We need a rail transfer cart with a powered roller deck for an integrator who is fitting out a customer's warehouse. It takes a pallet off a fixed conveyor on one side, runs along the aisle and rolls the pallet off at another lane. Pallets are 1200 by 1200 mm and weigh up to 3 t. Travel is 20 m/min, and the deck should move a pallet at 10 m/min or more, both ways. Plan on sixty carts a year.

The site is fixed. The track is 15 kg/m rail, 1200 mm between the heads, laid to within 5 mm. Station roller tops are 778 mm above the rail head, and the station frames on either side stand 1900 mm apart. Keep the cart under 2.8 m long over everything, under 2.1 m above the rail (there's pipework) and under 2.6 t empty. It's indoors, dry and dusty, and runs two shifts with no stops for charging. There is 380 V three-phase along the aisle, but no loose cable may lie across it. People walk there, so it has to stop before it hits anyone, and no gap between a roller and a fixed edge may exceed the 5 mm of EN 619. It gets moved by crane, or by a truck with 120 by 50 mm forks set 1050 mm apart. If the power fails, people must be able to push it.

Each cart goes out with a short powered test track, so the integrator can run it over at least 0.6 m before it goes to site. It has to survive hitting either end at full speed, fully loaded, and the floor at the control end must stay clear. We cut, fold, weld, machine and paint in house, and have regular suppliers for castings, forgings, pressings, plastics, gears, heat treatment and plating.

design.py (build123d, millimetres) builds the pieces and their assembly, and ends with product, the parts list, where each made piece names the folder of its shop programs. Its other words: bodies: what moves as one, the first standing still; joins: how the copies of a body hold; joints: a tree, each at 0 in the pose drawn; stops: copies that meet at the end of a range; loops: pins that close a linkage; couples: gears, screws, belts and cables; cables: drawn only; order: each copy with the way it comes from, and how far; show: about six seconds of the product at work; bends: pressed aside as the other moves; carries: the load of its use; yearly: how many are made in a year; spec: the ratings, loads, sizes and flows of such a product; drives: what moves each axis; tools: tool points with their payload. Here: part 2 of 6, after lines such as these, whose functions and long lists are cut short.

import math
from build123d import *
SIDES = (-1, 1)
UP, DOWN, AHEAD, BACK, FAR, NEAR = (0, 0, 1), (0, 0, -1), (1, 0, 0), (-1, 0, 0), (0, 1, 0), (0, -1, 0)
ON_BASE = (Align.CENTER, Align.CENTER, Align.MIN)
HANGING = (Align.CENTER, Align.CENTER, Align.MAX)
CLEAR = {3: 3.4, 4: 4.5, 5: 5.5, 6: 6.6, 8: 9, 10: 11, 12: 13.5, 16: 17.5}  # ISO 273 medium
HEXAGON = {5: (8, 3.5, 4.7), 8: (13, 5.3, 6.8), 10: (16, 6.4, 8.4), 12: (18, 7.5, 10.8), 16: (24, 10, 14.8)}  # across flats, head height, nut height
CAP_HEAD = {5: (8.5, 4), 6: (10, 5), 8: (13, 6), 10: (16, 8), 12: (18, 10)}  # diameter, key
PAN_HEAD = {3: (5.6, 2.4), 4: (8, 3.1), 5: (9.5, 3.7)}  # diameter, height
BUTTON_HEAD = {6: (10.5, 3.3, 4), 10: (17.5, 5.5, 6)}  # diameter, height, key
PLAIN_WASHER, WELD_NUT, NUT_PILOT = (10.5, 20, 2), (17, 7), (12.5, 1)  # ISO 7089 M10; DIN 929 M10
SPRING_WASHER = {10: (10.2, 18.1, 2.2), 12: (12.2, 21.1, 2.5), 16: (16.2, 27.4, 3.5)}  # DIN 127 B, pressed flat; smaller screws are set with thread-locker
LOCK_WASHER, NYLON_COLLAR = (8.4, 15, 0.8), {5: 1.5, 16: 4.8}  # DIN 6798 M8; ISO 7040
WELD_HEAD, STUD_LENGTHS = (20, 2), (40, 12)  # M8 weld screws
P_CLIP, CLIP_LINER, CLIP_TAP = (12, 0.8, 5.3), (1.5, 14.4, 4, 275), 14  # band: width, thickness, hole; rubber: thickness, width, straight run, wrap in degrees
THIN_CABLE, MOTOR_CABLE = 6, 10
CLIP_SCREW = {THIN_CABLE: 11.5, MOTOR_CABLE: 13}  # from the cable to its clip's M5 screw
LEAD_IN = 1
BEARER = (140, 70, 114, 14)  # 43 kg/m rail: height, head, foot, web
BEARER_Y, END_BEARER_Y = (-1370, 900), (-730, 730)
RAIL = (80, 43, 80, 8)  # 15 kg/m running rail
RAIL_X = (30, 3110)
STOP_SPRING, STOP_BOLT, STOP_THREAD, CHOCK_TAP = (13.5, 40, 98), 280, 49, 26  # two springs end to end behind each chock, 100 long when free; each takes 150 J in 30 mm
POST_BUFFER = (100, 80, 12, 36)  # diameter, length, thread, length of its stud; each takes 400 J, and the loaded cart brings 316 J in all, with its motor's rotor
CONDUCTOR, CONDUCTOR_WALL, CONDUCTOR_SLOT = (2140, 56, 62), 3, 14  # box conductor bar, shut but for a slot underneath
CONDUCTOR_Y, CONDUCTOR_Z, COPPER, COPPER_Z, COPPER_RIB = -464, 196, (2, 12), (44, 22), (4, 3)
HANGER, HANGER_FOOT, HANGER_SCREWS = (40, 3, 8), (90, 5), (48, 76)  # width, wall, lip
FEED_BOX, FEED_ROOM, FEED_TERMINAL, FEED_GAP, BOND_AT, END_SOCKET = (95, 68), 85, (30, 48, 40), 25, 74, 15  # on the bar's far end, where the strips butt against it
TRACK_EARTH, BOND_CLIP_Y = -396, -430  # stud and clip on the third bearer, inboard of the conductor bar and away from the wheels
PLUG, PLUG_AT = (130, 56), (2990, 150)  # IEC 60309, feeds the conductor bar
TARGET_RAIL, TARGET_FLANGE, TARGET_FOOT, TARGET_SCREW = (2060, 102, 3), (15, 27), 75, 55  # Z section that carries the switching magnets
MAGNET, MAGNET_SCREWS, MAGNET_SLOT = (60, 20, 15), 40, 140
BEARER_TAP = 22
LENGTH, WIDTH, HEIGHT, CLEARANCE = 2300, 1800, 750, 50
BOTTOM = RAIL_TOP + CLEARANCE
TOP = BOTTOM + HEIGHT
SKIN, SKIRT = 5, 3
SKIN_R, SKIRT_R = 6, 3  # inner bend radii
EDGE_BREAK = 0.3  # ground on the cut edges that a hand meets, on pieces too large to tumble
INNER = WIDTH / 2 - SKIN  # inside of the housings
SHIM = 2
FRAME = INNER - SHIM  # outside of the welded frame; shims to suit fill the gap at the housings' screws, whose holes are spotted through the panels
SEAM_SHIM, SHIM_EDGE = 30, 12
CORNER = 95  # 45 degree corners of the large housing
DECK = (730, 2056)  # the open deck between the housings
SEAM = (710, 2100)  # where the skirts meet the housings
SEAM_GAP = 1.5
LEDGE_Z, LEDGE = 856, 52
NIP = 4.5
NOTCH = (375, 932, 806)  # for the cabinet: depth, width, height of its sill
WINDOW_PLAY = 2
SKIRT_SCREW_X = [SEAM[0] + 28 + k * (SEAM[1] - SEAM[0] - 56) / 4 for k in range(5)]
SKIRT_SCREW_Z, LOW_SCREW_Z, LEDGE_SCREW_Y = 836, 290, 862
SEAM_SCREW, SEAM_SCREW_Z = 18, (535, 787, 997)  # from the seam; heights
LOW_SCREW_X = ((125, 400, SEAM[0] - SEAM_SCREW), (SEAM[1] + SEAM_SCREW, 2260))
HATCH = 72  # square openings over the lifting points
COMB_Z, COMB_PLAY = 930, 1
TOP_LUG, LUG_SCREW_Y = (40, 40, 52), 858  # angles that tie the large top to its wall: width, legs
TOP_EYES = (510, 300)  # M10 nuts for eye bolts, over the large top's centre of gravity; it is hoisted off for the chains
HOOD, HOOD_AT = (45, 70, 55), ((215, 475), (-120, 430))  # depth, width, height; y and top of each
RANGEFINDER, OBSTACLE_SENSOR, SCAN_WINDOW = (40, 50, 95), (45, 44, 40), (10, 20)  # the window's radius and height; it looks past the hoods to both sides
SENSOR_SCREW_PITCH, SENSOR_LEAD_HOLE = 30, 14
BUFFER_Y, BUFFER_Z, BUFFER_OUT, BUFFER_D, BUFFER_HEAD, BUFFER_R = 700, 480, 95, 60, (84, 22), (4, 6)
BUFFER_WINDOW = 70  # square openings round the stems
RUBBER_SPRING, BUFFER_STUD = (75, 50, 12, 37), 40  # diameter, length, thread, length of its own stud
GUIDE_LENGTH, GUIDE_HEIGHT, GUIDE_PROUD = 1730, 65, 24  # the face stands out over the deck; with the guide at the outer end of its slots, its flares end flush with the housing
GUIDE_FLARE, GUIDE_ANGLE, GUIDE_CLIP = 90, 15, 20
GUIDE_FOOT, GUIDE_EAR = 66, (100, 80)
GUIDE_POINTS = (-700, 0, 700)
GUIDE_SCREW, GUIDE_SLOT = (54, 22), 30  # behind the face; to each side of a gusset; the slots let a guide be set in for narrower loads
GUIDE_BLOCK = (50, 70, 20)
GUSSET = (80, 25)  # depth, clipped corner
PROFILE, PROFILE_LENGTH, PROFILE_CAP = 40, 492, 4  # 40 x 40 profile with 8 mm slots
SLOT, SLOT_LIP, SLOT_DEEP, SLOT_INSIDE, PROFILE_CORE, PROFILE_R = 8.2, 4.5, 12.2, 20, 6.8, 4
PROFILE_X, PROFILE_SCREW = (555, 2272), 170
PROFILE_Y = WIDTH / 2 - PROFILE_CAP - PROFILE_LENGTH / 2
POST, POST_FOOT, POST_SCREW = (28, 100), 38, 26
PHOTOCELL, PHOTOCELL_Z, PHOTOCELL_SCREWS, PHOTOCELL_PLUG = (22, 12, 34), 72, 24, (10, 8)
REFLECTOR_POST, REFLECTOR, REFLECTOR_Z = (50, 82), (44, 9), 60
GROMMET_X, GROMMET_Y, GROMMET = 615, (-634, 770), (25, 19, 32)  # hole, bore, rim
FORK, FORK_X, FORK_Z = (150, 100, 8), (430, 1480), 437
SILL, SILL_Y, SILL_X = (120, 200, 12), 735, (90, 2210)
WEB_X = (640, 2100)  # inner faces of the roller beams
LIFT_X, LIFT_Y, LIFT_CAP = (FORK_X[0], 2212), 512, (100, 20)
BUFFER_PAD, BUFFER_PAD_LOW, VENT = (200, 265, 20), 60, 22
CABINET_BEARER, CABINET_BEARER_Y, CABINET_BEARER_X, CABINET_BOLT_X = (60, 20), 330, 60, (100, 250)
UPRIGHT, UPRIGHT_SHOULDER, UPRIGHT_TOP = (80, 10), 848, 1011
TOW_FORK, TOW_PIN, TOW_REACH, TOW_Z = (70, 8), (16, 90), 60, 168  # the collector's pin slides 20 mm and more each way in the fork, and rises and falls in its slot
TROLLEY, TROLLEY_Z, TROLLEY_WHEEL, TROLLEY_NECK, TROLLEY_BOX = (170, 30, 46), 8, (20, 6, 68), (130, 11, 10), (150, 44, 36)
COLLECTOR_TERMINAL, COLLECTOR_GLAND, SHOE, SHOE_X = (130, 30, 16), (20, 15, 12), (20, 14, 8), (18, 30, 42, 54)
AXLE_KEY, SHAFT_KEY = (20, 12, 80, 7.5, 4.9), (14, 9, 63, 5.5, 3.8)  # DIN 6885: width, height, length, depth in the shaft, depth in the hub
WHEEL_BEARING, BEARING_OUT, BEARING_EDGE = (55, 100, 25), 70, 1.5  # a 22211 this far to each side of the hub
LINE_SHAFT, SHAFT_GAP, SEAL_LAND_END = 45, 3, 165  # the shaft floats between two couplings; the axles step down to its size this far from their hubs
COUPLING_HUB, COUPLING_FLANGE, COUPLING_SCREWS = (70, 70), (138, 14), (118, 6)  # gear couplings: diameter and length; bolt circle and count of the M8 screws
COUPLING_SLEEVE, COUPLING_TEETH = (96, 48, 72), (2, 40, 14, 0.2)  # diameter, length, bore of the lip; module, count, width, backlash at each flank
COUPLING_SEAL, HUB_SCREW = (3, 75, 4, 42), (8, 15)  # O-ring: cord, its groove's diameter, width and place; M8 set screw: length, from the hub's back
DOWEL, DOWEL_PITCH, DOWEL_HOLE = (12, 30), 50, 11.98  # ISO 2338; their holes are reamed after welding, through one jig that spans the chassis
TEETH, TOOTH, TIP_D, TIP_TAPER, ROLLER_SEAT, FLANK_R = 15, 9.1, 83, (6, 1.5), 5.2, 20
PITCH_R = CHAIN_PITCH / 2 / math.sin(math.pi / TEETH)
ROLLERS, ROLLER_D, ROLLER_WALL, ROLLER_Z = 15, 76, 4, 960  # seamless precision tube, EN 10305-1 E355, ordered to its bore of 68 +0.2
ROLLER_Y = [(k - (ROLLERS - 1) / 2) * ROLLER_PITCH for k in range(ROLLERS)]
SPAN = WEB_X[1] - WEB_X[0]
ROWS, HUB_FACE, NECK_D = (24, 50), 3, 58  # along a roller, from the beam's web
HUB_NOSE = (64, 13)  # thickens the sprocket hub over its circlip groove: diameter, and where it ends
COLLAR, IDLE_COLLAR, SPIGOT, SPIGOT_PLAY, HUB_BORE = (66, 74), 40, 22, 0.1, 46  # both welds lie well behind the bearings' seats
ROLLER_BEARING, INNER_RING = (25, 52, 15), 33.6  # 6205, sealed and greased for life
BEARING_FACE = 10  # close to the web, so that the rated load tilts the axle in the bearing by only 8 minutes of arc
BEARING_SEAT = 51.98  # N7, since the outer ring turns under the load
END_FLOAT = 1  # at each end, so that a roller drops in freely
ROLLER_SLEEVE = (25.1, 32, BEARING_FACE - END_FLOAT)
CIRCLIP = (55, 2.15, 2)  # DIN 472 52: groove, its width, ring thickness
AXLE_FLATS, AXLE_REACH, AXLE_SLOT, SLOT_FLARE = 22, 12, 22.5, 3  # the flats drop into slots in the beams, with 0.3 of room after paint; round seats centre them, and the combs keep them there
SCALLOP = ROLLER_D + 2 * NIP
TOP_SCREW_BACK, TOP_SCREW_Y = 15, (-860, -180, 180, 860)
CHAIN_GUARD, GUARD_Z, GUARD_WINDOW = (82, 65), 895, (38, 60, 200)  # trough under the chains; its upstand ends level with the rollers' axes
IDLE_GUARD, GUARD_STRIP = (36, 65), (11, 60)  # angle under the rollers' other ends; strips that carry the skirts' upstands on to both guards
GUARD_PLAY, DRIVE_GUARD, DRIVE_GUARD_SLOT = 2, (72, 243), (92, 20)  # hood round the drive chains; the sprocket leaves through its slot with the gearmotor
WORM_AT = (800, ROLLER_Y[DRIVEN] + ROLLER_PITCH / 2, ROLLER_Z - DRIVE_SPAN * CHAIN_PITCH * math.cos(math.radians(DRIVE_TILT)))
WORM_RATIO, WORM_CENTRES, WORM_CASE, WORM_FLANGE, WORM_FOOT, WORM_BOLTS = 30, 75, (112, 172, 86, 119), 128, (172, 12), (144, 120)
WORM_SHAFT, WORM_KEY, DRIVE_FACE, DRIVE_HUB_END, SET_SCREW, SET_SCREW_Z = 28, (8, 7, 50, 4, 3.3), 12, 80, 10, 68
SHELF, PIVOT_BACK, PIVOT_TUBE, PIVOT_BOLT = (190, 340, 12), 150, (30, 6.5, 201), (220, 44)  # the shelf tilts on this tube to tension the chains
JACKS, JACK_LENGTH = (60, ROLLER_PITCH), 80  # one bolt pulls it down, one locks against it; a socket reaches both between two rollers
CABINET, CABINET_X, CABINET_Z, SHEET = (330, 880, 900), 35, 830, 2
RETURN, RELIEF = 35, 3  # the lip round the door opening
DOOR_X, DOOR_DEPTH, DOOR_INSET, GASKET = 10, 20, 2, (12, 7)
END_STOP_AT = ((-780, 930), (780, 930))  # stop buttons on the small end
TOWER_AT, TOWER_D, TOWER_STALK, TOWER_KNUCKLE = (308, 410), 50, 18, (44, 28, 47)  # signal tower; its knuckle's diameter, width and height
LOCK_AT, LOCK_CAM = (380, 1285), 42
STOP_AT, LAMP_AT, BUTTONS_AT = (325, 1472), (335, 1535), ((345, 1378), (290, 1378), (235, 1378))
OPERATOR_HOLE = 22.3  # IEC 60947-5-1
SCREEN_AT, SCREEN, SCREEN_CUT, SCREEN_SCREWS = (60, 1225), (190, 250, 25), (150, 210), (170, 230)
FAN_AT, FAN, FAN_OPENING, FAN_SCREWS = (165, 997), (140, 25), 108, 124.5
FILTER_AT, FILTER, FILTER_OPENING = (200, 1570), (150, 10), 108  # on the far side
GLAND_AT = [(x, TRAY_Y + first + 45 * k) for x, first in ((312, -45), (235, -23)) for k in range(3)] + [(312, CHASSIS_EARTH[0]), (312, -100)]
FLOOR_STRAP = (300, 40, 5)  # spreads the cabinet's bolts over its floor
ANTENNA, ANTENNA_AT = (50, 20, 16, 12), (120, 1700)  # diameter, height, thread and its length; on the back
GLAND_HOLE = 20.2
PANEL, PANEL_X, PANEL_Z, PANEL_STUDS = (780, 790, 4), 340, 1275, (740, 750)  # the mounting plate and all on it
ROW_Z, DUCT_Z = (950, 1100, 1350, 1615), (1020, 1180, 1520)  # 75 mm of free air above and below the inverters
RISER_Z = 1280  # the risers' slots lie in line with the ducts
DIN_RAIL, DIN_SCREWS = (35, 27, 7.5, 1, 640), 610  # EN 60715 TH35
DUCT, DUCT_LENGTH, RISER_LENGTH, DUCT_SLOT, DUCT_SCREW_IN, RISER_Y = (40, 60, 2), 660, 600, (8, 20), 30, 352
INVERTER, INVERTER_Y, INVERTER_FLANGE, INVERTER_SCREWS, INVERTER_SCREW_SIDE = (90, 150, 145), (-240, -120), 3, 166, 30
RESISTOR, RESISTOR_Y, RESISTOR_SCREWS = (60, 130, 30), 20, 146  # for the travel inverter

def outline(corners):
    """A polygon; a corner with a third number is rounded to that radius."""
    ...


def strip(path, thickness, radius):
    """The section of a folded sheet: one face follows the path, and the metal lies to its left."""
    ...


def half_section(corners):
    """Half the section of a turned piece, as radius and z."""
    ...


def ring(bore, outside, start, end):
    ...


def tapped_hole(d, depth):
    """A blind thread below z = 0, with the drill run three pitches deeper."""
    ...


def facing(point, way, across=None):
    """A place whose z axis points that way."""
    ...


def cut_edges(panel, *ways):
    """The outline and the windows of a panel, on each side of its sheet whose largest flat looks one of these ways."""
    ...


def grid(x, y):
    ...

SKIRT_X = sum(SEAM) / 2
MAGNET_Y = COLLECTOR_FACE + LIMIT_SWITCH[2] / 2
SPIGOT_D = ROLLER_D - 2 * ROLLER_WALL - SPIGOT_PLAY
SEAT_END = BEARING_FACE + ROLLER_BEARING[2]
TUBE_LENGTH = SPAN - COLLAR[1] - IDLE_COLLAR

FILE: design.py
def make_chain_guard():
    """Welded to the web on the chain side; its upstand meets the housing's comb between the rollers."""
    width, height = CHAIN_GUARD
    with BuildPart() as guard:
        extrude(Plane.XZ * strip([(0, 0), (width, 0), (width, height)], SKIRT, SKIRT_R), FRAME - GUARD_PLAY, both=True)
        with Locations(*[facing((width, y, ROLLER_Z - GUARD_Z), AHEAD) for y in ROLLER_Y]):
            Hole(SCALLOP / 2, SKIRT)
        with BuildSketch():
            with Locations((GUARD_WINDOW[0], WORM_AT[1])):
                RectangleRounded(*GUARD_WINDOW[1:], SKIRT)  # for the two drive chains
        extrude(amount=SKIRT, mode=Mode.SUBTRACT)
    return guard.part


def make_idle_guard():
    """Welded to the other beam's web; its scallops are open above, so that the rollers drop in."""
    width, height = IDLE_GUARD
    with BuildPart() as guard:
        extrude(Plane.XZ * strip([(0, 0), (width, 0), (width, height)], SKIRT, SKIRT_R), FRAME - UPRIGHT[1] - GUARD_PLAY, both=True)
        with Locations(*[facing((width, y, ROLLER_Z - GUARD_Z), AHEAD) for y in ROLLER_Y]):
            Hole(SCALLOP / 2, SKIRT)
    return guard.part


def make_guard_strip():
    """Stands on a guard's upstand, under the comb; z = 0 is its upper edge."""
    with BuildPart() as piece:
        Box(GUARD_STRIP[0], SKIRT, GUARD_STRIP[1], align=(Align.MIN, Align.CENTER, Align.MAX))
    return piece.part


def make_drive_guard():
    """Hangs under the trough's window; z = 0 is its upper edge."""
    (depth, height), (slot, rise), half = DRIVE_GUARD, DRIVE_GUARD_SLOT, GUARD_WINDOW[2] / 2 + SKIRT
    with BuildPart() as guard:
        extrude(strip([(GUARD_PLAY, -half), (depth, -half), (depth, half), (GUARD_PLAY, half)], SKIRT, SKIRT_R), height, dir=DOWN)
        with BuildSketch(Plane.YZ):
            with Locations((0, WORM_AT[2] + rise - GUARD_Z - slot / 2)):
                SlotCenterToCenter(slot, slot, rotation=90)
        extrude(amount=depth, mode=Mode.SUBTRACT)
    return guard.part


def make_roller_tube():
    with BuildPart() as tube:
        revolve(ring(ROLLER_D - 2 * ROLLER_WALL, ROLLER_D, 0, TUBE_LENGTH), Axis.Z)
    return tube.part


def bearing_seat(end):
    """A hub's bore from its inner end out: shoulder, seat for a 6205, circlip groove and lead-in."""
    seat, groove, outer = BEARING_SEAT / 2, CIRCLIP[0] / 2, BEARING_FACE
    return [(HUB_BORE / 2, end), (HUB_BORE / 2, SEAT_END), (seat, SEAT_END), (seat, outer), (groove, outer), (groove, outer - CIRCLIP[1]), (seat, outer - CIRCLIP[1]), (seat, HUB_FACE + LEAD_IN), (seat + LEAD_IN, HUB_FACE)]


def spigot(start):
    return [(SPIGOT_D / 2, start), (SPIGOT_D / 2, start + SPIGOT - LEAD_IN), (SPIGOT_D / 2 - LEAD_IN, start + SPIGOT)]


SPROCKET_NOSE = [(HUB_NOSE[0] / 2 - LEAD_IN, HUB_FACE), (HUB_NOSE[0] / 2, HUB_FACE + LEAD_IN), (HUB_NOSE[0] / 2, HUB_NOSE[1]), (NECK_D / 2, HUB_NOSE[1])]
DRIVE_NOSE = [(NECK_D / 2 - LEAD_IN, DRIVE_FACE), (NECK_D / 2, DRIVE_FACE + LEAD_IN)]


def tooth_rows():
    """The blank of a double sprocket, whose teeth narrow toward their tips."""
    neck, tip, (taper, side) = NECK_D / 2, TIP_D / 2, TIP_TAPER
    row = [(neck, -TOOTH / 2), (tip - taper, -TOOTH / 2), (tip, side - TOOTH / 2), (tip, TOOTH / 2 - side), (tip - taper, TOOTH / 2), (neck, TOOTH / 2)]
    return [(r, middle + z) for middle in ROWS for r, z in row]


def tooth_gap():
    """ISO 606 gap along +x: the end of the roller's seat, and a point of the flank beyond the tips."""
    seat = math.radians(70 - 45 / TEETH)
    inward = Vector(-math.cos(seat), math.sin(seat))
    end = Vector(PITCH_R, 0) + inward * ROLLER_SEAT
    return end, end + inward * FLANK_R - inward.rotate(Axis.Z, 22) * FLANK_R


def tooth_gaps():
    end, tip = tooth_gap()
    with BuildSketch() as gap:
        with BuildLine():
            ThreePointArc(end, (PITCH_R - ROLLER_SEAT, 0), (end.X, -end.Y))
            RadiusArc((end.X, -end.Y), (tip.X, -tip.Y), FLANK_R)
            Line((tip.X, -tip.Y), tip)
            RadiusArc(tip, end, FLANK_R)
        make_face()
    with BuildSketch() as gaps:
        with PolarLocations(0, TEETH, 90):
            add(gap.sketch)
    return Pos(0, 0, ROWS[0] - TOOTH / 2) * gaps.sketch


def make_sprocket_hub():
    with BuildPart() as hub:
        revolve(half_section(SPROCKET_NOSE + tooth_rows() + [(NECK_D / 2, COLLAR[0]), (ROLLER_D / 2, COLLAR[0]), (ROLLER_D / 2, COLLAR[1])] + spigot(COLLAR[1]) + bearing_seat(COLLAR[1] + SPIGOT)), Axis.Z)
        extrude(tooth_gaps(), ROWS[1] - ROWS[0] + TOOTH, dir=UP, mode=Mode.SUBTRACT)
    return hub.part


def make_idle_hub():
    with BuildPart() as hub:
        revolve(half_section([(ROLLER_D / 2 - LEAD_IN, HUB_FACE), (ROLLER_D / 2, HUB_FACE + LEAD_IN), (ROLLER_D / 2, IDLE_COLLAR)] + spigot(IDLE_COLLAR) + bearing_seat(IDLE_COLLAR + SPIGOT)), Axis.Z)
    return hub.part


def make_roller_axle():
    """Bright bar h9, whose flats keep it from turning: the bearings' inner rings slide on and stand still."""
    d, flat = ROLLER_BEARING[0], AXLE_REACH + END_FLOAT
    with BuildPart() as axle:
        with Locations((0, 0, -AXLE_REACH)):
            Cylinder(d / 2, SPAN + 2 * AXLE_REACH, align=ON_BASE)
        with Locations((0, 0, SPAN / 2)), Locations(*[(x, 0, z) for x, z in grid(AXLE_FLATS + d, SPAN + 2 * AXLE_REACH - flat)]):
            Box(d, d, flat, mode=Mode.SUBTRACT)
    return axle.part


def make_roller_sleeve():
    with BuildPart() as sleeve:
        revolve(ring(*ROLLER_SLEEVE[:2], 0, ROLLER_SLEEVE[2]), Axis.Z)
        chamfer(sleeve.edges().filter_by(GeomType.CIRCLE).group_by(Axis.Z)[-1], LEAD_IN / 2)
    return sleeve.part


def make_drive_sprocket():
    bore = WORM_SHAFT / 2
    with BuildPart() as sprocket:
        revolve(half_section(DRIVE_NOSE + tooth_rows() + [(NECK_D / 2, DRIVE_HUB_END), (bore + LEAD_IN, DRIVE_HUB_END), (bore, DRIVE_HUB_END - LEAD_IN), (bore, DRIVE_FACE + LEAD_IN), (bore + LEAD_IN, DRIVE_FACE)]), Axis.Z)
        extrude(tooth_gaps(), ROWS[1] - ROWS[0] + TOOTH, dir=UP, mode=Mode.SUBTRACT)
        Box(bore + WORM_KEY[4], WORM_KEY[0], DRIVE_HUB_END, align=(Align.MIN, Align.CENTER, Align.MIN), mode=Mode.SUBTRACT)
        with Locations(facing((NECK_D / 2, 0, SET_SCREW_Z), AHEAD)):
            Hole(6 / 2, NECK_D / 2 - bore)  # M6 set screw, on the key
    return sprocket.part


def make_motor_shelf():
    with BuildPart() as shelf:
        with BuildSketch():
            RectangleRounded(*SHELF[:2], 10)
            for side, d in zip(SIDES, (CLEAR[12], 12)):  # the bolt that locks has its M12 thread here
                with Locations((side * JACKS[0] / 2, JACKS[1])):
                    Circle(d / 2, mode=Mode.SUBTRACT)
            with Locations(*grid(*WORM_BOLTS)):
                Circle(10 / 2, mode=Mode.SUBTRACT)  # M10
        extrude(amount=SHELF[2])
    return shelf.part


def make_pivot_tube():
    outside, wall, length = PIVOT_TUBE
    with BuildPart() as tube:
        revolve(ring(outside - 2 * wall, outside, -length / 2, length / 2), Axis.Z)
    return tube.part


# ================================================================ skin; housings and skirts are drawn from the cart's bottom edge
HALF = WIDTH / 2
WALL_HEIGHT = HEIGHT - SKIN
LARGE_PLAN = [(DECK[0], HALF), (CORNER, HALF), (0, HALF - CORNER), (0, CORNER - HALF), (CORNER, -HALF), (DECK[0], -HALF)]
SMALL_PLAN = [(DECK[1], -HALF), (LENGTH, -HALF), (LENGTH, HALF), (DECK[1], HALF)]
HOUSING_SCREWS = [[(x, LOW_SCREW_Z) for x in low] + [(seam + s * SEAM_SCREW, z) for z in SEAM_SCREW_Z] for s, seam, low in zip(SIDES, SEAM, LOW_SCREW_X)]
SKIRT_SCREWS = [(x, z) for x in SKIRT_SCREW_X for z in (LOW_SCREW_Z, SKIRT_SCREW_Z)]
SKIRT_SHOULDER = LEDGE_Z - SKIRT - SKIRT_R
UPSTAND_Z = ROLLER_Z - math.sqrt((ROLLER_D / 2 + NIP) ** 2 - (FRAME - LEDGE - ROLLER_Y[-1]) ** 2)  # guards the end roller
GUIDE_X = (DECK[0] + GUIDE_PROUD, DECK[1] - GUIDE_PROUD)
GUIDE_SCREWS = [(-GUIDE_SCREW[0], y + s * GUIDE_SCREW[1]) for y in GUIDE_POINTS for s in SIDES]
PROFILE_SCREWS = [a * PROFILE_Y + b * PROFILE_SCREW for a in SIDES for b in SIDES]
END_SENSORS = [(y, top - SKIRT - 2 - size[2] / 2) for (y, top), size in zip(HOOD_AT, (RANGEFINDER, OBSTACLE_SENSOR))]


def fork_window(x):
    with BuildSketch() as window:
        with Locations((x, FORK_Z - BOTTOM)):
            RectangleRounded(FORK[0] + 2 * WINDOW_PLAY, FORK[1] + 2 * WINDOW_PLAY, 3)
    return window.sketch


def side_cuts(end):
    """A housing's screw holes, and the step that it leaves for the skirt."""
    with BuildSketch() as cuts:
        with Locations(*[(x, z - BOTTOM) for x, z in HOUSING_SCREWS[end]]):
            Circle(CLEAR[6] / 2)
        with Locations((SKIRT_X, 0)):
            Rectangle(SEAM[1] - SEAM[0] + SEAM_GAP, 2 * (SKIRT_SHOULDER + SEAM_GAP - BOTTOM))
    return cuts.sketch


def sensor_holes(places):
    with BuildSketch() as holes:
        with Locations(*[(y, z - BOTTOM) for y, z in places]):
            Circle(SENSOR_LEAD_HOLE / 2)
            with GridLocations(SENSOR_SCREW_PITCH, 0, 2, 1):
                Circle(CLEAR[5] / 2)
    return holes.sketch


def make_large_wall(as_cut=False):
    with BuildPart() as wall:
        extrude(strip(LARGE_PLAN, SKIN, SKIN_R), WALL_HEIGHT, dir=UP)
        extrude(Plane.XZ * side_cuts(0), HALF, both=True, mode=Mode.SUBTRACT)
        extrude(Plane.XZ * fork_window(FORK_X[0]), HALF, both=True, mode=Mode.SUBTRACT)
        with BuildSketch(Plane.YZ):
            with Locations((0, NOTCH[2] - BOTTOM)):
                RectangleRounded(NOTCH[1], HEIGHT, SKIN, align=(Align.CENTER, Align.MIN))
            with Locations(*[(s * BUFFER_Y, BUFFER_Z - BOTTOM) for s in SIDES]):
                RectangleRounded(BUFFER_WINDOW, BUFFER_WINDOW, 3)
        extrude(amount=SKIN, mode=Mode.SUBTRACT)
        extrude(Plane.YZ * sensor_holes(END_SENSORS), SKIN, dir=AHEAD, mode=Mode.SUBTRACT)
        if not as_cut:
            chamfer(cut_edges(wall.part, BACK) + [e for e in cut_edges(wall.part, AHEAD) if e.center().Z < SKIN], EDGE_BREAK)  # fingers reach round its lower edge
    return wall.part


def make_small_wall(as_cut=False):
    with BuildPart() as wall:
        extrude(strip(SMALL_PLAN, SKIN, SKIN_R), WALL_HEIGHT, dir=UP)
        extrude(Plane.XZ * side_cuts(1), HALF, both=True, mode=Mode.SUBTRACT)
        with BuildSketch(Plane.YZ.offset(LENGTH)):
            with Locations(*[(s * BUFFER_Y, BUFFER_Z - BOTTOM) for s in SIDES]):
                RectangleRounded(BUFFER_WINDOW, BUFFER_WINDOW, 3)
        extrude(amount=-SKIN, mode=Mode.SUBTRACT)
        with Locations(*[facing((LENGTH, y, z - BOTTOM), AHEAD) for y, z in END_STOP_AT]):
            Hole(OPERATOR_HOLE / 2, SKIN)
        extrude(Plane.YZ.offset(LENGTH) * sensor_holes(END_SENSORS[1:]), SKIN, dir=BACK, mode=Mode.SUBTRACT)
        if not as_cut:
            chamfer(cut_edges(wall.part, AHEAD) + [e for e in cut_edges(wall.part, BACK) if e.center().Z < SKIN], EDGE_BREAK)
    return wall.part


def top_cuts(end):
    with BuildSketch() as cuts:
        with Locations(*[(LIFT_X[end], s * LIFT_Y) for s in SIDES]):
            RectangleRounded(HATCH, HATCH, 3)
        with Locations(*[(PROFILE_X[end], y) for y in PROFILE_SCREWS]):
            Circle(CLEAR[6] / 2)
        with Locations(*[(WEB_X[end] + SIDES[end] * TOP_SCREW_BACK, y) for y in TOP_SCREW_Y]):
            Circle(CLEAR[10] / 2)
    return cuts.sketch


def make_large_top(as_cut=False):
    depth, half = NOTCH[0], NOTCH[1] / 2
    bends = [(*p, SKIN + SKIN_R) for p in LARGE_PLAN[1:-1]]
    with BuildPart() as top:
        extrude(outline([LARGE_PLAN[0], *bends[:2], (0, half), (depth, half, SKIN), (depth, -half, SKIN), (0, -half), *bends[2:], LARGE_PLAN[-1]]), SKIN, dir=UP)
        extrude(top_cuts(0), SKIN, dir=UP, mode=Mode.SUBTRACT)
        with Locations(*[(GROMMET_X, y) for y in GROMMET_Y]):
            Hole(GROMMET[0] / 2)
        with Locations(*[(SEAM[0] - SEAM_SCREW, s * LUG_SCREW_Y) for s in SIDES]):
            Hole(CLEAR[6] / 2)
        with Locations(*[(TOP_EYES[0], s * TOP_EYES[1]) for s in SIDES]):
            Hole(NUT_PILOT[0] / 2)
        if not as_cut:
            chamfer(cut_edges(top.part, UP), EDGE_BREAK)
    return top.part


def make_top_lug():
    """Lies under the large top, inside the wall; the origin is on its heel."""
    width, down, inward = TOP_LUG
    with BuildPart() as lug:
        extrude(Plane.YZ * strip([(inward, 0), (0, 0), (0, -down)], SKIN, SKIN_R), width / 2, both=True)
        with Locations((0, FRAME - LUG_SCREW_Y, 0), facing((0, 0, SEAM_SCREW_Z[-1] - TOP + SKIN), NEAR)):
            Hole(6 / 2, SKIN)  # M6
    return lug.part


def panel_shim(heights):
    """Slid up between a housing and the frame, for screws at these heights."""
    with BuildPart() as shim:
        with BuildSketch():
            with Locations((0, (heights[-1] - heights[0]) / 2)):
                RectangleRounded(SEAM_SHIM, heights[-1] - heights[0] + 2 * SHIM_EDGE, 3)
            with Locations(*[(0, z - heights[0]) for z in heights]):
                Circle(CLEAR[8] / 2, mode=Mode.SUBTRACT)
        extrude(amount=SHIM)
    return shim.part


def make_seam_shim():
    return panel_shim((LOW_SCREW_Z, *SEAM_SCREW_Z))


def make_rail_shim():
    return panel_shim((LOW_SCREW_Z,))


def make_small_top(as_cut=False):
    with BuildPart() as top:
        extrude(outline([SMALL_PLAN[0], *[(*p, SKIN + SKIN_R) for p in SMALL_PLAN[1:-1]], SMALL_PLAN[-1]]), SKIN, dir=UP)
        extrude(top_cuts(1), SKIN, dir=UP, mode=Mode.SUBTRACT)
        if not as_cut:
            chamfer(cut_edges(top.part, UP), EDGE_BREAK)
    return top.part


def make_comb(as_cut=False):
    """Closes a housing round the rollers' ends; its scallops are open below, so that it lifts off."""
    with BuildPart() as comb:
        with BuildSketch():
            with Locations((0, COMB_Z - ROLLER_Z)):
                Rectangle(2 * (INNER - COMB_PLAY), TOP - SKIN - COMB_Z, align=(Align.CENTER, Align.MIN))
            with Locations(*[(y, -SCALLOP / 2) for y in ROLLER_Y]):
                SlotCenterToCenter(SCALLOP, SCALLOP, rotation=90, mode=Mode.SUBTRACT)
        extrude(amount=SKIN)
        if not as_cut:
            seam = comb.faces().sort_by(Axis.Y)[-1].edges()
            chamfer([e for e in cut_edges(comb.part, UP, DOWN) if e not in seam], EDGE_BREAK)
    return comb.part


def make_hood():
    depth, width, height = HOOD
    with BuildPart() as hood:
        extrude(Plane.YZ * strip([(width / 2, -height), (width / 2, 0), (-width / 2, 0), (-width / 2, -height)], SKIRT, SKIRT_R), depth, dir=BACK)
    return hood.part


def make_near_skirt(as_cut=False):
    ledge = LEDGE_Z - BOTTOM
    span = DECK[1] - DECK[0] - 2 * SKIN
    with BuildPart() as skirt:
        extrude(Plane.YZ.offset(DECK[0] + SKIN) * strip([(0, 0), (0, ledge - SKIRT), (LEDGE, ledge - SKIRT), (LEDGE, UPSTAND_Z - BOTTOM)], SKIRT, SKIRT_R), span, dir=AHEAD)
        with Locations((SKIRT_X, 0, 0)):
            Box(SEAM[1] - SEAM[0] - SEAM_GAP, SKIRT, SKIRT_SHOULDER - BOTTOM, align=(Align.CENTER, Align.MAX, Align.MIN))
        extrude(Plane.XZ * fork_window(FORK_X[1]), SKIRT, dir=NEAR, mode=Mode.SUBTRACT)
        with Locations(*[facing((x, -SKIRT, z - BOTTOM), NEAR) for x, z in SKIRT_SCREWS], *[(x, FRAME - LEDGE_SCREW_Y, ledge) for x in SKIRT_SCREW_X[1:-1]]):
            Hole(CLEAR[6] / 2, SKIRT)
        if not as_cut:
            covered = [e for e in skirt.edges().filter_by(Axis.X) if e.length < LEDGE]  # the shoulders lie in the seams
            chamfer([e for e in cut_edges(skirt.part, NEAR) if e not in covered], EDGE_BREAK)
    return skirt.part


def make_far_skirt(as_cut=False):
    with BuildPart() as skirt:
        mirror(make_near_skirt(as_cut), Plane.XZ)
    return skirt.part


# ---- guides: x = 0 is the face that the load runs along, z = 0 the underside of the foot
GUIDE_STRAIGHT = GUIDE_LENGTH / 2 - GUIDE_FLARE
GUIDE_END = GUIDE_FLARE * math.tan(math.radians(GUIDE_ANGLE))
GUIDE_PLAN = [(-GUIDE_END, -GUIDE_LENGTH / 2), (0, -GUIDE_STRAIGHT), (0, GUIDE_STRAIGHT), (-GUIDE_END, GUIDE_LENGTH / 2)]


def make_guide_face(as_cut=False):
    with BuildPart() as face:
        extrude(strip(GUIDE_PLAN, SKIN, SKIN_R), GUIDE_HEIGHT - SKIN, dir=UP)
        fillet([e for e in face.edges().group_by(Axis.Z)[-1] if abs(e.length - SKIN) < 0.01], GUIDE_CLIP)
        if not as_cut:
            chamfer([e for e in cut_edges(face.part, AHEAD, BACK) if e.center().Z > SKIN], EDGE_BREAK)  # its lower edges are welded
    return face.part


def make_guide_foot(as_cut=False):
    with BuildPart() as foot:
        extrude(outline([*GUIDE_PLAN, (-GUIDE_FOOT, GUIDE_LENGTH / 2, SKIN), (-GUIDE_FOOT, -GUIDE_LENGTH / 2, SKIN)]), SKIN, dir=UP)
        with BuildSketch():
            with Locations(*[(-2 * SKIN, y) for y in GUIDE_POINTS]):
                RectangleRounded(GUIDE_EAR[0] - 2 * SKIN, GUIDE_EAR[1], 2 * SKIN, align=(Align.MAX, Align.CENTER))
        extrude(amount=SKIN)
        with BuildSketch():
            with Locations(*[(x - GUIDE_SLOT / 2, y) for x, y in GUIDE_SCREWS]):
                SlotCenterToCenter(GUIDE_SLOT, CLEAR[10])
        extrude(amount=SKIN, mode=Mode.SUBTRACT)
        if not as_cut:
            chamfer(cut_edges(foot.part, DOWN) + [e for e in cut_edges(foot.part, UP) if e.center().X < -GUIDE_END], EDGE_BREAK)  # the face is welded on its front edge
    return foot.part


def make_gusset():
    (depth, clip), height = GUSSET, GUIDE_HEIGHT - SKIN
    with BuildPart() as gusset:
        extrude(outline([(0, 0), (0, height), (clip - depth, height, SKIN), (-depth, height - clip, SKIN), (-depth, 0)]), SKIN / 2, both=True)
    return gusset.part


def make_guide_block():
    with BuildPart() as block:
        Box(*GUIDE_BLOCK, align=ON_BASE)
        with GridLocations(0, 2 * GUIDE_SCREW[1], 1, 2):
            Hole(10 / 2)  # M10
    return block.part


def profile_corners():
    half, lip, floor = PROFILE / 2, PROFILE / 2 - SLOT_LIP, PROFILE / 2 - SLOT_DEEP
    slot = [(half, SLOT / 2), (lip, SLOT / 2), (lip, SLOT_INSIDE / 2), (lip - 2.5, SLOT_INSIDE / 2), (floor, floor - 3)]
    side = [(x, -y) for x, y in slot] + slot[::-1] + [(half, half, PROFILE_R)]
    return [(x * c - y * s, x * s + y * c, *r) for c, s in ((1, 0), (0, 1), (-1, 0), (0, -1)) for x, y, *r in side]


def make_sensor_rail():
    with BuildPart() as rail:
        extrude(outline(profile_corners()), PROFILE_LENGTH / 2, both=True)
        Hole(PROFILE_CORE / 2)
    return rail.part


def make_sensor_post():
    width, height = POST
    with BuildPart() as post:
        extrude(Plane.YZ * strip([(0, height), (0, 0), (POST_FOOT, 0)], SKIN, SKIN_R), width / 2, both=True)
        with Locations((0, POST_SCREW, SKIN)):
            Hole(CLEAR[6] / 2, SKIN)
        with Locations(*[facing((0, 0, PHOTOCELL_Z + s * PHOTOCELL_SCREWS / 2), NEAR) for s in SIDES]):
            Hole(CLEAR[3] / 2, SKIN)
    return post.part


def make_reflector_post():
    width, height = REFLECTOR_POST
    with BuildPart() as post:
        extrude(Plane.XZ * strip([(0, height), (0, 0), (POST_FOOT, 0)], SKIN, SKIN_R), width / 2, both=True)
        with Locations((POST_SCREW, 0, SKIN)):
            Hole(CLEAR[6] / 2, SKIN)
        with Locations(*[facing((0, s * SENSOR_SCREW_PITCH / 2, REFLECTOR_Z), BACK) for s in SIDES]):
            Hole(CLEAR[3] / 2, SKIN)
    return post.part


BUFFER_ROOT = SILL_X[0] - BUFFER_PAD[2] - RUBBER_SPRING[1]
BUFFER_LENGTH = BUFFER_OUT + BUFFER_ROOT
BUFFER_TAP = BUFFER_STUD - RUBBER_SPRING[2] + 4


def make_buffer_stem():
    stem, head, neck = BUFFER_D / 2, BUFFER_HEAD[0] / 2, BUFFER_LENGTH - BUFFER_HEAD[1]
    with BuildPart() as buffer:
        revolve(half_section([(0, 0), (stem - LEAD_IN, 0), (stem, LEAD_IN), (stem, neck, BUFFER_R[0]), (head - 2, neck), (head, neck + 2), (head, BUFFER_LENGTH, BUFFER_R[1]), (0, BUFFER_LENGTH)]), Axis.Z)
        with Locations(facing((0, 0, 0), DOWN)):
            add(tapped_hole(RUBBER_SPRING[2], BUFFER_TAP), mode=Mode.SUBTRACT)
    return buffer.part


# ================================================================ cabinet: drawn from the middle of its front bottom edge
SHELL_HEIGHT = CABINET[2] - 2 * SHEET
DOOR = (CABINET[1] - 2 * DOOR_INSET, CABINET[2] - 2 * DOOR_INSET)
DOOR_Z = CABINET_Z + CABINET[2] / 2
DIN_Z = [ROW_Z[0], ROW_Z[1], ROW_Z[3]]
DIN_SCREW_AT = [(s * DIN_SCREWS / 2, z) for z in DIN_Z for s in SIDES]
DUCT_SCREW_AT = [(s * (DUCT_LENGTH / 2 - DUCT_SCREW_IN), z) for z in DUCT_Z for s in SIDES] + [(a * RISER_Y, RISER_Z + b * (RISER_LENGTH / 2 - DUCT_SCREW_IN)) for a in SIDES for b in SIDES]
INVERTER_SCREW_AT = [(y + s * INVERTER_SCREW_SIDE, ROW_Z[2] + s * INVERTER_SCREWS / 2) for y in INVERTER_Y for s in SIDES] + [(RESISTOR_Y, ROW_Z[2] + s * RESISTOR_SCREWS / 2) for s in SIDES]
EARTH_AT = (200, ROW_Z[0] - 45)


def make_cabinet_shell():
    depth, half = CABINET[0], CABINET[1] / 2
    with BuildPart() as shell:
        extrude(strip([(0, RETURN - half), (0, -half), (depth, -half), (depth, half), (0, half), (0, half - RETURN)], SHEET, SHEET), SHELL_HEIGHT, dir=UP)
        for side, (x, z), opening in ((-1, FAN_AT, FAN_OPENING), (1, FILTER_AT, FILTER_OPENING)):
            with BuildSketch(facing((x - CABINET_X, side * half, z - CABINET_Z - SHEET), (0, -side, 0))):
                RectangleRounded(opening, opening, SHEET)
                with Locations(*grid(FAN_SCREWS, FAN_SCREWS)):
                    Circle(CLEAR[4] / 2)
            extrude(amount=SHEET, mode=Mode.SUBTRACT)
        with Locations(facing((depth, ANTENNA_AT[0], ANTENNA_AT[1] - CABINET_Z - SHEET), AHEAD)):
            Hole(ANTENNA[2] / 2 + 0.25, SHEET)
    return shell.part


def cabinet_end():
    """Roof and floor, drawn lip upward as the floor lies."""
    depth, half, lip = CABINET[0], CABINET[1] / 2, CABINET[1] / 2 - RETURN - 0.5
    with BuildPart() as end:
        with BuildSketch():
            RectangleRounded(depth, 2 * half, 2 * SHEET, align=(Align.MIN, Align.CENTER))
            Rectangle(2 * (2 * SHEET + RELIEF), 2 * (lip + RELIEF), mode=Mode.SUBTRACT)
        extrude(amount=SHEET)
        extrude(Plane.XZ * strip([(0, RETURN), (0, 0), (RETURN, 0)], SHEET, SHEET), lip, both=True)
    return end.part


def make_cabinet_roof(as_cut=False):
    with BuildPart() as roof:
        add(cabinet_end())
        with Locations((TOWER_AT[0] - CABINET_X, -TOWER_AT[1], SHEET)):
            Hole(OPERATOR_HOLE / 2, SHEET)
        if not as_cut:
            chamfer([e for e in cut_edges(roof.part, DOWN) if abs(abs(e.center().Y) + RETURN - CABINET[1] / 2) > RELIEF], EDGE_BREAK)  # all but the reliefs at the lip's ends, which are welded up
    return roof.part

def make_cabinet_floor():
    with BuildPart() as floor:
        add(cabinet_end())
        with Locations(*[(x - CABINET_X, s * CABINET_BEARER_Y, SHEET) for x in CABINET_BOLT_X for s in SIDES]):
            Hole(CLEAR[8] / 2, SHEET)
        with Locations(*[(x - CABINET_X, y, SHEET) for x, y in GLAND_AT]):
            Hole(GLAND_HOLE / 2, SHEET)
    return floor.part


def make_floor_strap():
    with BuildPart() as strap:
        with BuildSketch():
            RectangleRounded(*FLOOR_STRAP[:2], 5)
            with Locations(*[(x - CABINET_X - CABINET[0] / 2, 0) for x in CABINET_BOLT_X]):
                Circle(CLEAR[8] / 2, mode=Mode.SUBTRACT)
        extrude(amount=FLOOR_STRAP[2])
    return strap.part


def make_door(as_cut=False):
    """A pan whose rim sinks 2 mm into the 7 mm gasket: z = 0 is its outer face, x runs to the lock."""
    # The bend reliefs of door, roof and floor are welded up and ground before coating; they are drawn open
    width, height = DOOR
    corner = 2 * SHEET + RELIEF
    with BuildPart() as door:
        extrude(Plane.XZ * strip([(-width / 2, DOOR_DEPTH), (-width / 2, 0), (width / 2, 0), (width / 2, DOOR_DEPTH)], SHEET, SHEET), height / 2 - corner + 2, both=True)
        extrude(Plane.YZ * strip([(-height / 2, DOOR_DEPTH), (-height / 2, 0), (height / 2, 0), (height / 2, DOOR_DEPTH)], SHEET, SHEET), width / 2 - corner + 2, both=True)
        with BuildSketch():
            with Locations(*[(y, z - DOOR_Z) for y, z in (STOP_AT, LAMP_AT, *BUTTONS_AT, LOCK_AT)]):
                Circle(OPERATOR_HOLE / 2)
            with Locations((SCREEN_AT[0], SCREEN_AT[1] - DOOR_Z)):
                RectangleRounded(*SCREEN_CUT, SHEET)
                with Locations(*grid(*SCREEN_SCREWS)):
                    Circle(CLEAR[4] / 2)
        extrude(amount=SHEET, mode=Mode.SUBTRACT)
        if not as_cut:
            chamfer(cut_edges(door.part, UP, DOWN), EDGE_BREAK)  # the rim meets both hands and gasket
    return door.part


def make_mounting_plate():
    with BuildPart() as plate:
        with BuildSketch():
            RectangleRounded(*PANEL[:2], 5)
            with Locations(*grid(*PANEL_STUDS)):
                Circle(CLEAR[8] / 2, mode=Mode.SUBTRACT)
            with Locations(*[(y, z - PANEL_Z) for y, z in (*DIN_SCREW_AT, *DUCT_SCREW_AT, *INVERTER_SCREW_AT, EARTH_AT)]):
                Circle(4 / 2, mode=Mode.SUBTRACT)  # M4
        extrude(amount=PANEL[2])
    return plate.part


# ================================================================ bought: fasteners
def shank(d, length):
    tip = min(0.6, 0.12 * d)
    return half_section([(0, 0), (d / 2, 0), (d / 2, tip - length), (d / 2 - tip, -length), (0, -length)])


def hexagon(across):
    with BuildSketch() as shape:
        RegularPolygon(across / 2, 6, major_radius=False)
    return shape.sketch


def make_hexagon_bolt(d, length):
    across, height, _ = HEXAGON[d]
    with BuildPart() as bolt:
        extrude(hexagon(across), height, dir=UP)
        revolve(half_section([(0, 0), (across, 0), (across, height - 0.29 * across), (across / 2 - 0.1, height), (0, height)]), Axis.Z, mode=Mode.INTERSECT)
        revolve(shank(d, length), Axis.Z)
    return bolt.part


def make_cap_screw(d, length):
    head, key = CAP_HEAD[d]
    with BuildPart() as screw:
        revolve(half_section([(0, 0), (head / 2, 0), (head / 2, 0.9 * d), (head / 2 - 0.1 * d, d), (0, d)]), Axis.Z)
        extrude(Pos(0, 0, d) * hexagon(key), d / 2, dir=DOWN, mode=Mode.SUBTRACT)
        revolve(shank(d, length), Axis.Z)
    return screw.part


def make_button_screw(length, d=6):
    head, height, key = BUTTON_HEAD[d]
    with BuildPart() as screw:
        with BuildSketch(Plane.XZ):
            with BuildLine():
                Polyline((0.62 * key, height), (0, height), (0, 0), (head / 2, 0), (head / 2, 0.5))
                RadiusArc((head / 2, 0.5), (0.62 * key, height), -head / 2)
            make_face()
        revolve(axis=Axis.Z)
        extrude(Pos(0, 0, height) * hexagon(key), 0.35 * d, dir=DOWN, mode=Mode.SUBTRACT)
        revolve(shank(d, length), Axis.Z)
    return screw.part


def make_pan_screw(d, length):
    head, height = PAN_HEAD[d]
    with BuildPart() as screw:
        revolve(half_section([(0, 0), (head / 2, 0), (head / 2, height, 0.55 * height), (0, height)]), Axis.Z)
        with Locations((0, 0, height)), PolarLocations(0, 2, 0, 180):
            Box(0.8 * d, 0.2 * d, height, mode=Mode.SUBTRACT)
        revolve(shank(d, length), Axis.Z)
    return screw.part


def make_set_screw(d, length):
    with BuildPart() as screw:
        revolve(shank(d, length), Axis.Z)
        extrude(hexagon(d / 2), 3.5, dir=DOWN, mode=Mode.SUBTRACT)
    return screw.part


def make_dowel():
    with BuildPart() as dowel:
        Cylinder(DOWEL[0] / 2, DOWEL[1], align=ON_BASE)
        chamfer(dowel.edges().filter_by(GeomType.CIRCLE), DOWEL[0] / 10)
    return dowel.part


CLIP_LEGS = 2 * P_CLIP[1] + 0.2  # under the screw's head


def clip_rise(d):
    """From the face that a P-clip is screwed to, to the middle of its cable."""
    return d / 2 + CLIP_LINER[0] + P_CLIP[1]


def make_clip_band(d):
    """The cable runs along y, and the screw stands at +x."""
    (width, t, hole), rise = P_CLIP, clip_rise(d)
    loop, bend, upper, end = rise - t / 2, CLIP_LINER[0] + t / 2, CLIP_LEGS - t / 2, CLIP_SCREW[d] + width / 2
    fall = math.degrees(math.asin((rise - upper - bend) / (loop + bend)))
    heel = (loop + bend) * math.cos(math.radians(fall))
    with BuildPart() as band:
        with BuildLine(Plane.XZ) as path:
            Line((end, t / 2), (0, t / 2))
            CenterArc((0, rise), loop, -90, -270 - fall)
            CenterArc((heel, upper + bend), bend, 180 - fall, 90 + fall)
            Line((heel, upper), (end, upper))
        with BuildSketch(Plane((end, 0, t / 2), x_dir=FAR, z_dir=BACK)):
            Rectangle(width, t)
        sweep(path=path.line)
        with Locations((CLIP_SCREW[d], 0, CLIP_LEGS)):
            Hole(hole / 2, CLIP_LEGS)
        fillet(band.edges().filter_by(Axis.Z).group_by(Axis.X)[-1], 0.4 * width)
    return band.part


def make_clip_liner(d):
    """A rubber channel that grips the band's edges."""
    (width, t, _), (rubber, wide, run, wrap) = P_CLIP, CLIP_LINER
    with BuildPart() as liner:
        with BuildSketch(Plane.YZ) as channel:
            with Locations((0, rubber / 2)):
                Rectangle(wide, rubber + 2 * t)
            with Locations((0, t / 2)):
                Rectangle(width + 0.1, t + 0.1, mode=Mode.SUBTRACT)
            with Locations((0, -0.5)):
                Rectangle(width - 4, 1.2, mode=Mode.SUBTRACT)
        extrude(amount=run)
        revolve(channel.sketch, Axis((0, 0, clip_rise(d)), FAR), wrap)
        split(bisect_by=Plane.XY)
    return liner.part


def make_nut(d, across=None, height=None):
    with BuildPart() as nut:
        extrude(hexagon(across or HEXAGON[d][0]), height or HEXAGON[d][2], dir=UP)
        Hole(d / 2)
    return nut.part


def make_weld_nut():
    with BuildPart() as nut:
        extrude(hexagon(WELD_NUT[0]), WELD_NUT[1], dir=UP)
        Cylinder(NUT_PILOT[0] / 2, NUT_PILOT[1], align=HANGING)
        Hole(10 / 2)
    return nut.part


def make_lock_nut(d):
    across, _, height = HEXAGON[d]
    with BuildPart() as nut:
        extrude(hexagon(across), height, dir=UP)
        Cylinder(0.47 * across, height + NYLON_COLLAR[d], align=ON_BASE)
        chamfer(nut.edges().group_by(Axis.Z)[-1], 0.07 * across)
        Hole(d / 2)
    return nut.part


def make_plain_washer():
    with BuildPart() as washer:
        revolve(ring(*PLAIN_WASHER[:2], 0, PLAIN_WASHER[2]), Axis.Z)
    return washer.part


def make_spring_washer(d):
    bore, outside, thickness = SPRING_WASHER[d]
    with BuildPart() as washer:
        revolve(ring(bore, outside, 0, thickness), Axis.Z)
        Box(outside, thickness / 4, thickness, align=(Align.MIN, Align.CENTER, Align.MIN), mode=Mode.SUBTRACT)
    return washer.part


def make_lock_washer():
    with BuildPart() as washer:
        with BuildSketch():
            Circle(LOCK_WASHER[1] / 2)
            Circle(LOCK_WASHER[0] / 2, mode=Mode.SUBTRACT)
            with PolarLocations(LOCK_WASHER[1] / 2, 12):
                Rectangle(2.4, 0.8, mode=Mode.SUBTRACT)
        extrude(amount=LOCK_WASHER[2])
    return washer.part


def make_weld_stud(length):
    """An M8 screw that is welded on by its flat head."""
    with BuildPart() as stud:
        Cylinder(8 / 2, WELD_HEAD[1] + length, align=ON_BASE)
        Cylinder(WELD_HEAD[0] / 2, WELD_HEAD[1], align=ON_BASE)
    return stud.part


def make_key(width, height, length):
    with BuildPart() as key:
        with BuildSketch():
            SlotOverall(length, width)
        extrude(amount=height)
    return key.part


def make_circlip():
    groove, _, thickness = CIRCLIP
    with BuildPart() as clip:
        with BuildSketch():
            Circle(groove / 2)
            with Locations((0, -0.8)):
                Circle(groove / 2 - 3.9, mode=Mode.SUBTRACT)
            with Locations((-6.5, -23), (6.5, -23)):
                Circle(3.2)
                Circle(1.25, mode=Mode.SUBTRACT)
            Rectangle(7.6, groove, align=(Align.CENTER, Align.MAX), mode=Mode.SUBTRACT)
        extrude(amount=thickness)
    return clip.part


def make_slot_nut():
    with BuildPart() as nut:
        extrude(Plane.YZ * outline([(-3.9, 1.2), (-3.9, 0), (-6.75, 0), (-6.75, -4), (-4.3, -6.4), (4.3, -6.4), (6.75, -4), (6.75, 0), (3.9, 0), (3.9, 1.2)]), 11, both=True)
        Hole(6 / 2)
    return nut.part


def make_grease_nipple():
    with BuildPart() as nipple:
        extrude(hexagon(7), 3, dir=UP)
        revolve(half_section([(0, -5.5), (3, -5.5), (3, 3), (2.2, 5), (2.2, 6.5), (3.25, 8, 1.5), (1.8, 10.5), (0, 10.5)]), Axis.Z)
    return nipple.part


# ================================================================ bought: track
def rail_section(height, head, foot, web):
    half = [(foot / 2, 0), (foot / 2, 0.08 * height, 2), (web / 2, 0.2 * height, web), (web / 2, 0.68 * height, web / 2), (head / 2, 0.76 * height, 2), (head / 2, height, head / 6)]
    return outline(half + [(-x, *rest) for x, *rest in half[::-1]])


BEARER_HOLES = [CONDUCTOR_Y - y for y in HANGER_SCREWS] + [MAGNET_Y + TARGET_SCREW]
POLES = [(side, z) for z in COPPER_Z for side in SIDES]  # L1, L2, L3 and PE, on the housing's side walls
BAR_INSIDE = CONDUCTOR[1] / 2 - CONDUCTOR_WALL
FEED_UNDER = CONDUCTOR[2] / 2 + CONDUCTOR_WALL  # from the middle of the feed box to its underside


def make_bearer(start, end):
    with BuildPart() as bearer:
        extrude(Plane.XZ.offset(-start) * rail_section(*BEARER), end - start, dir=FAR)
        with Locations(*[(0, y, BEARER[0]) for y in BEARER_HOLES]):
            Hole(8 / 2, BEARER_TAP)
    return bearer.part


def make_end_bearer():
    with BuildPart() as bearer:
        add(make_bearer(*END_BEARER_Y))
        with Locations((CLIP_SCREW[THIN_CABLE], BOND_CLIP_Y, BEARER[0])):
            Hole(5 / 2, CLIP_TAP)  # M5, for the earth bond's clip
    return bearer.part


def make_running_rail():
    with BuildPart() as rail:
        extrude(Plane.YZ * rail_section(*RAIL), RAIL_X[1] - RAIL_X[0], dir=AHEAD)
    return rail.part


def make_stop_spring():
    with BuildPart() as spring:
        revolve(ring(*STOP_SPRING[:2], 0, STOP_SPRING[2]), Axis.Z)
    return spring.part


def make_post_buffer():
    diameter, length, stud, reach = POST_BUFFER
    with BuildPart() as buffer:
        revolve(half_section([(0, 0), (diameter / 2, 0), (diameter / 2, 5), (diameter / 2 - 5, length, 8), (0, length)]), Axis.Z)
        revolve(shank(stud, reach), Axis.Z)
    return buffer.part


def make_conductor_housing():
    """z = 0 is its underside; the strips lie between ribs on its side walls."""
    length, width, height = CONDUCTOR
    with BuildPart() as housing:
        with BuildSketch(Plane.YZ):
            with Locations((0, height / 2)):
                RectangleRounded(width, height, CONDUCTOR_WALL)
                Rectangle(2 * BAR_INSIDE, height - 2 * CONDUCTOR_WALL, mode=Mode.SUBTRACT)
            Rectangle(CONDUCTOR_SLOT, 2 * CONDUCTOR_WALL, mode=Mode.SUBTRACT)
            with Locations(*[(side * (BAR_INSIDE - COPPER_RIB[0] / 2), z + s * (COPPER[1] + COPPER_RIB[1]) / 2) for side, z in POLES for s in SIDES]):
                Rectangle(*COPPER_RIB)
        extrude(amount=length / 2, both=True)
    return housing.part


def make_conductor():
    with BuildPart() as copper:
        Box(CONDUCTOR[0], *COPPER)
    return copper.part


def make_conductor_hanger():
    """Clips round the housing; z = 0 is the bearer's head."""
    (width, t, lip), (reach, foot), half = HANGER, HANGER_FOOT, CONDUCTOR[1] / 2
    low = CONDUCTOR_Z - BEARER[0]
    high = low + CONDUCTOR[2]
    with BuildPart() as hanger:
        extrude(Plane.YZ * outline([(-reach, 0), (-half, 0), (-half, low - t), (lip - half, low - t), (lip - half, low), (-half, low), (-half, high), (half, high), (half, low), (half - lip, low), (half - lip, low - t),
                                    (half + t, low - t, t), (half + t, high + t, t), (-half - foot, high + t, t), (-half - foot, foot, t), (-reach, foot)]), width / 2, both=True)
        with Locations(*[(0, -y, foot) for y in HANGER_SCREWS]):
            Hole(CLEAR[8] / 2, foot)
    return hanger.part


def bar_end(length, width):
    """Slips over an end of the housing, which stops at x = 0; z = 0 is the housing's middle."""
    with BuildPart() as end:
        with Locations((-END_SOCKET, 0, 0)):
            Box(END_SOCKET + length, width, 2 * FEED_UNDER, align=(Align.MIN, Align.CENTER, Align.CENTER))
        fillet(end.edges().filter_by(Axis.X), CONDUCTOR_WALL)
        extrude(Plane.YZ * outline([(y, z, CONDUCTOR_WALL) for y, z in [grid(*CONDUCTOR[1:])[k] for k in (0, 2, 3, 1)]]), END_SOCKET, dir=BACK, mode=Mode.SUBTRACT)
    return end.part


def make_conductor_cap():
    return bar_end(CONDUCTOR_WALL, CONDUCTOR[1] + 2 * CONDUCTOR_WALL)


def make_feed_box():
    length, width = FEED_BOX
    with BuildPart() as box:
        add(bar_end(length, width))
        Box(FEED_ROOM, FEED_TERMINAL[1], CONDUCTOR[2] - 2 * CONDUCTOR_WALL, align=(Align.MIN, Align.CENTER, Align.CENTER), mode=Mode.SUBTRACT)
        with Locations(facing((length, 0, 0), AHEAD), facing((BOND_AT, 0, -FEED_UNDER), DOWN)):
            Hole(20 / 2, length - FEED_ROOM)  # M20 x 1.5
    return box.part


def make_terminal_block(length, width, height):
    """Four poles side by side, each with two screws sunk in its top."""
    with BuildPart() as block:
        Box(length, width, height)
        with Locations((0, 0, height / 2)), GridLocations(length / 2, width / 4.3, 2, 4):
            Hole(3, 5)
    return block.part


def make_switching_magnet():
    with BuildPart() as magnet:
        with BuildSketch():
            RectangleRounded(*MAGNET[:2], 3)
            with GridLocations(MAGNET_SCREWS, 0, 2, 1):
                Circle(CLEAR[5] / 2, mode=Mode.SUBTRACT)
        extrude(amount=MAGNET[2])
    return magnet.part


def make_mains_plug():
    length, body = PLUG
    with BuildPart() as plug:
        revolve(half_section([(0, 0), (12, 0), (16, 28), (body / 2 - 4, 36), (body / 2, 50, 10), (body / 2, length - 37, 2), (21.7, length - 37), (21.7, length), (19, length), (19, length - 36), (0, length - 36)]), Axis.Z)
        with Locations((0, 0, length - 36)), PolarLocations(10.75, 4):
            Cylinder(2.5, 34, align=ON_BASE)
    return plug.part


TERMINAL_Z = 4 - TROLLEY_NECK[2] - TROLLEY_BOX[2] + COLLECTOR_TERMINAL[2] / 2
SHOES = [(s * x, side, z) for x, (side, z) in zip(SHOE_X, POLES) for s in SIDES]  # two for each pole, so that the earth is doubled
SHOE_Y = BAR_INSIDE - COPPER[0] - SHOE[1] / 2


def make_collector():
    """A trolley that runs inside the housing, with a neck through the slot, a terminal box and a towing pin; z = 0 is the housing's underside."""
    (length, width, height), (wheel, tread, axles), (neck, thin, drop) = TROLLEY, TROLLEY_WHEEL, TROLLEY_NECK
    with BuildPart() as collector:
        with Locations((0, 0, TROLLEY_Z)):
            Box(length, width, height, align=ON_BASE)
            Box(neck, thin, TROLLEY_Z + drop, align=HANGING)
        with Locations(*[facing((x, y, CONDUCTOR_WALL + wheel / 2), FAR) for x, y in grid(2 * axles, width - tread)]):
            Cylinder(wheel / 2, tread)
        with Locations((0, 0, -drop)):
            Box(*TROLLEY_BOX, align=HANGING)
        with Locations(facing((0, 0, TOW_Z - CONDUCTOR_Z), FAR)):
            Cylinder(TOW_PIN[0] / 2, TOW_PIN[1], align=ON_BASE)
        with Locations(facing((-TROLLEY_BOX[0] / 2, 0, TERMINAL_Z), BACK)):
            Cylinder(COLLECTOR_GLAND[0] / 2, COLLECTOR_GLAND[1], align=ON_BASE)
            Cylinder(COLLECTOR_GLAND[2] / 2, 2 * COLLECTOR_GLAND[1], mode=Mode.SUBTRACT)
        with Locations((0, 0, TROLLEY_Z + height / 2)):
            Box(neck - 6, 2 * SHOE_Y - SHOE[1], height - 8, mode=Mode.SUBTRACT)
            Box(neck - 10, thin - 6, height / 2 + TROLLEY_Z + 2 * drop, align=HANGING, mode=Mode.SUBTRACT)
        with Locations((0, 0, -drop - TROLLEY_BOX[2] / 2)):
            Box(*[side - 8 for side in TROLLEY_BOX], mode=Mode.SUBTRACT)
        with Locations(*[(x, side * SHOE_Y, z) for x, side, z in SHOES]):
            Box(*SHOE, mode=Mode.SUBTRACT)
    return collector.part


def make_collector_shoe():
    with BuildPart() as shoe:
        Box(*SHOE)
    return shoe.part


# ================================================================ bought: bearings, seals, chains, rubber
def raceway(radius, half):
    """The spherical raceway of a self-aligning bearing, about its middle."""
    edge = math.sqrt(radius**2 - half**2)
    return (edge, -half), (radius, 0), (edge, half)


def make_wheel_bearing_outer_ring():
    outside, half = WHEEL_BEARING[1] / 2, WHEEL_BEARING[2] / 2
    race = raceway(45, half)
    with BuildPart() as outer:
        with BuildSketch(Plane.XZ):
            with BuildLine():
                ThreePointArc(*race)
                Polyline(race[0], (outside - 1, -half), (outside, 1 - half), (outside, half - 1), (outside - 1, half), race[2])
            make_face()
        revolve(axis=Axis.Z)
    return outer.part


def make_wheel_bearing_inner_ring():
    """With its two rows of rollers, drawn as their envelope."""
    bore, half, rim = WHEEL_BEARING[0] / 2, WHEEL_BEARING[2] / 2, 33
    race = raceway(44.95, half - 2)
    with BuildPart() as inner:
        with BuildSketch(Plane.XZ):
            with BuildLine():
                ThreePointArc(*race)
                Polyline(race[0], (rim, 2 - half), (rim, -half), (bore + BEARING_EDGE, -half), (bore, BEARING_EDGE - half), (bore, half - BEARING_EDGE), (bore + BEARING_EDGE, half), (rim, half), (rim, half - 2), race[2])
            make_face()
            with Locations((rim + 3, 0)):
                Rectangle(half, 2, align=(Align.MIN, Align.CENTER), mode=Mode.SUBTRACT)
        revolve(axis=Axis.Z)
    return inner.part


def make_shaft_seal(shaft, bore, width):
    """Drawn free: its rim is tight in the bore, and its lip presses on the shaft."""
    lip, outside = shaft / 2 - 0.3, bore / 2 + 0.2
    with BuildPart() as seal:
        revolve(half_section([(lip + 1.5, 0), (outside, 0), (outside, width), (outside - 2, width), (outside - 2, 2), (lip + 3.5, 2), (lip + 3.5, width - 2), (lip + 1, width - 2), (lip, width - 3.5), (lip, width - 4), (lip + 1.5, 3)]), Axis.Z)
    return seal.part


# Each gear coupling has a rigid half on its axle and a flexible half on the line shaft, which tilts 1 degree; z = 0 is where their flanges meet
COUPLING_BOLTS = [tuple(Vector(COUPLING_SCREWS[0] / 2, 0).rotate(Axis.Z, k * 360 / COUPLING_SCREWS[1]))[:2] for k in range(COUPLING_SCREWS[1])]
HUB_SCREW_Z = (HUB_SCREW[1] - COUPLING_HUB[1], SHAFT_GAP + COUPLING_HUB[1] - HUB_SCREW[1])
MESH_Z = SHAFT_GAP + COUPLING_TEETH[2] / 2
TEETH_TIP = COUPLING_TEETH[0] * (COUPLING_TEETH[1] / 2 + 1)


def keyed_bore(start, end):
    """What a hub lacks to slide on the 45 mm shaft and its key."""
    bore = LINE_SHAFT / 2 + 0.01
    with BuildPart() as cut:
        revolve(half_section([(0, start), (bore + LEAD_IN, start), (bore, start + LEAD_IN), (bore, end - LEAD_IN), (bore + LEAD_IN, end), (0, end)]), Axis.Z)
        with Locations((0, 0, start)):
            Box(LINE_SHAFT / 2 + SHAFT_KEY[4], SHAFT_KEY[0], end - start, align=(Align.MIN, Align.CENTER, Align.MIN))
    return cut.part


def coupling_teeth(backlash=0, play=0):
    # Their involute flanks are drawn flat
    module, count = COUPLING_TEETH[:2]
    root, tip = TEETH_TIP - 2.25 * module, TEETH_TIP + play
    with BuildSketch() as teeth:
        Circle(root + 2 * backlash)
        with PolarLocations(0, count):
            add(outline([(root - 0.5, -1.2 * module - backlash), (tip, -0.4 * module - backlash), (tip, 0.4 * module + backlash), (root - 0.5, 1.2 * module + backlash)]))
    return teeth.sketch


def make_coupling_half():
    (hub, length), (flange, thickness) = COUPLING_HUB, COUPLING_FLANGE
    with BuildPart() as half:
        revolve(half_section([(0, 0), (flange / 2, 0), (flange / 2, -thickness), (hub / 2, -thickness, 4), (hub / 2, -length), (0, -length)]), Axis.Z)
        add(keyed_bore(-length, 0), mode=Mode.SUBTRACT)
        with Locations(*COUPLING_BOLTS, facing((hub / 2, 0, HUB_SCREW_Z[0]), AHEAD)):
            Hole(8 / 2, thickness)  # M8
    return half.part
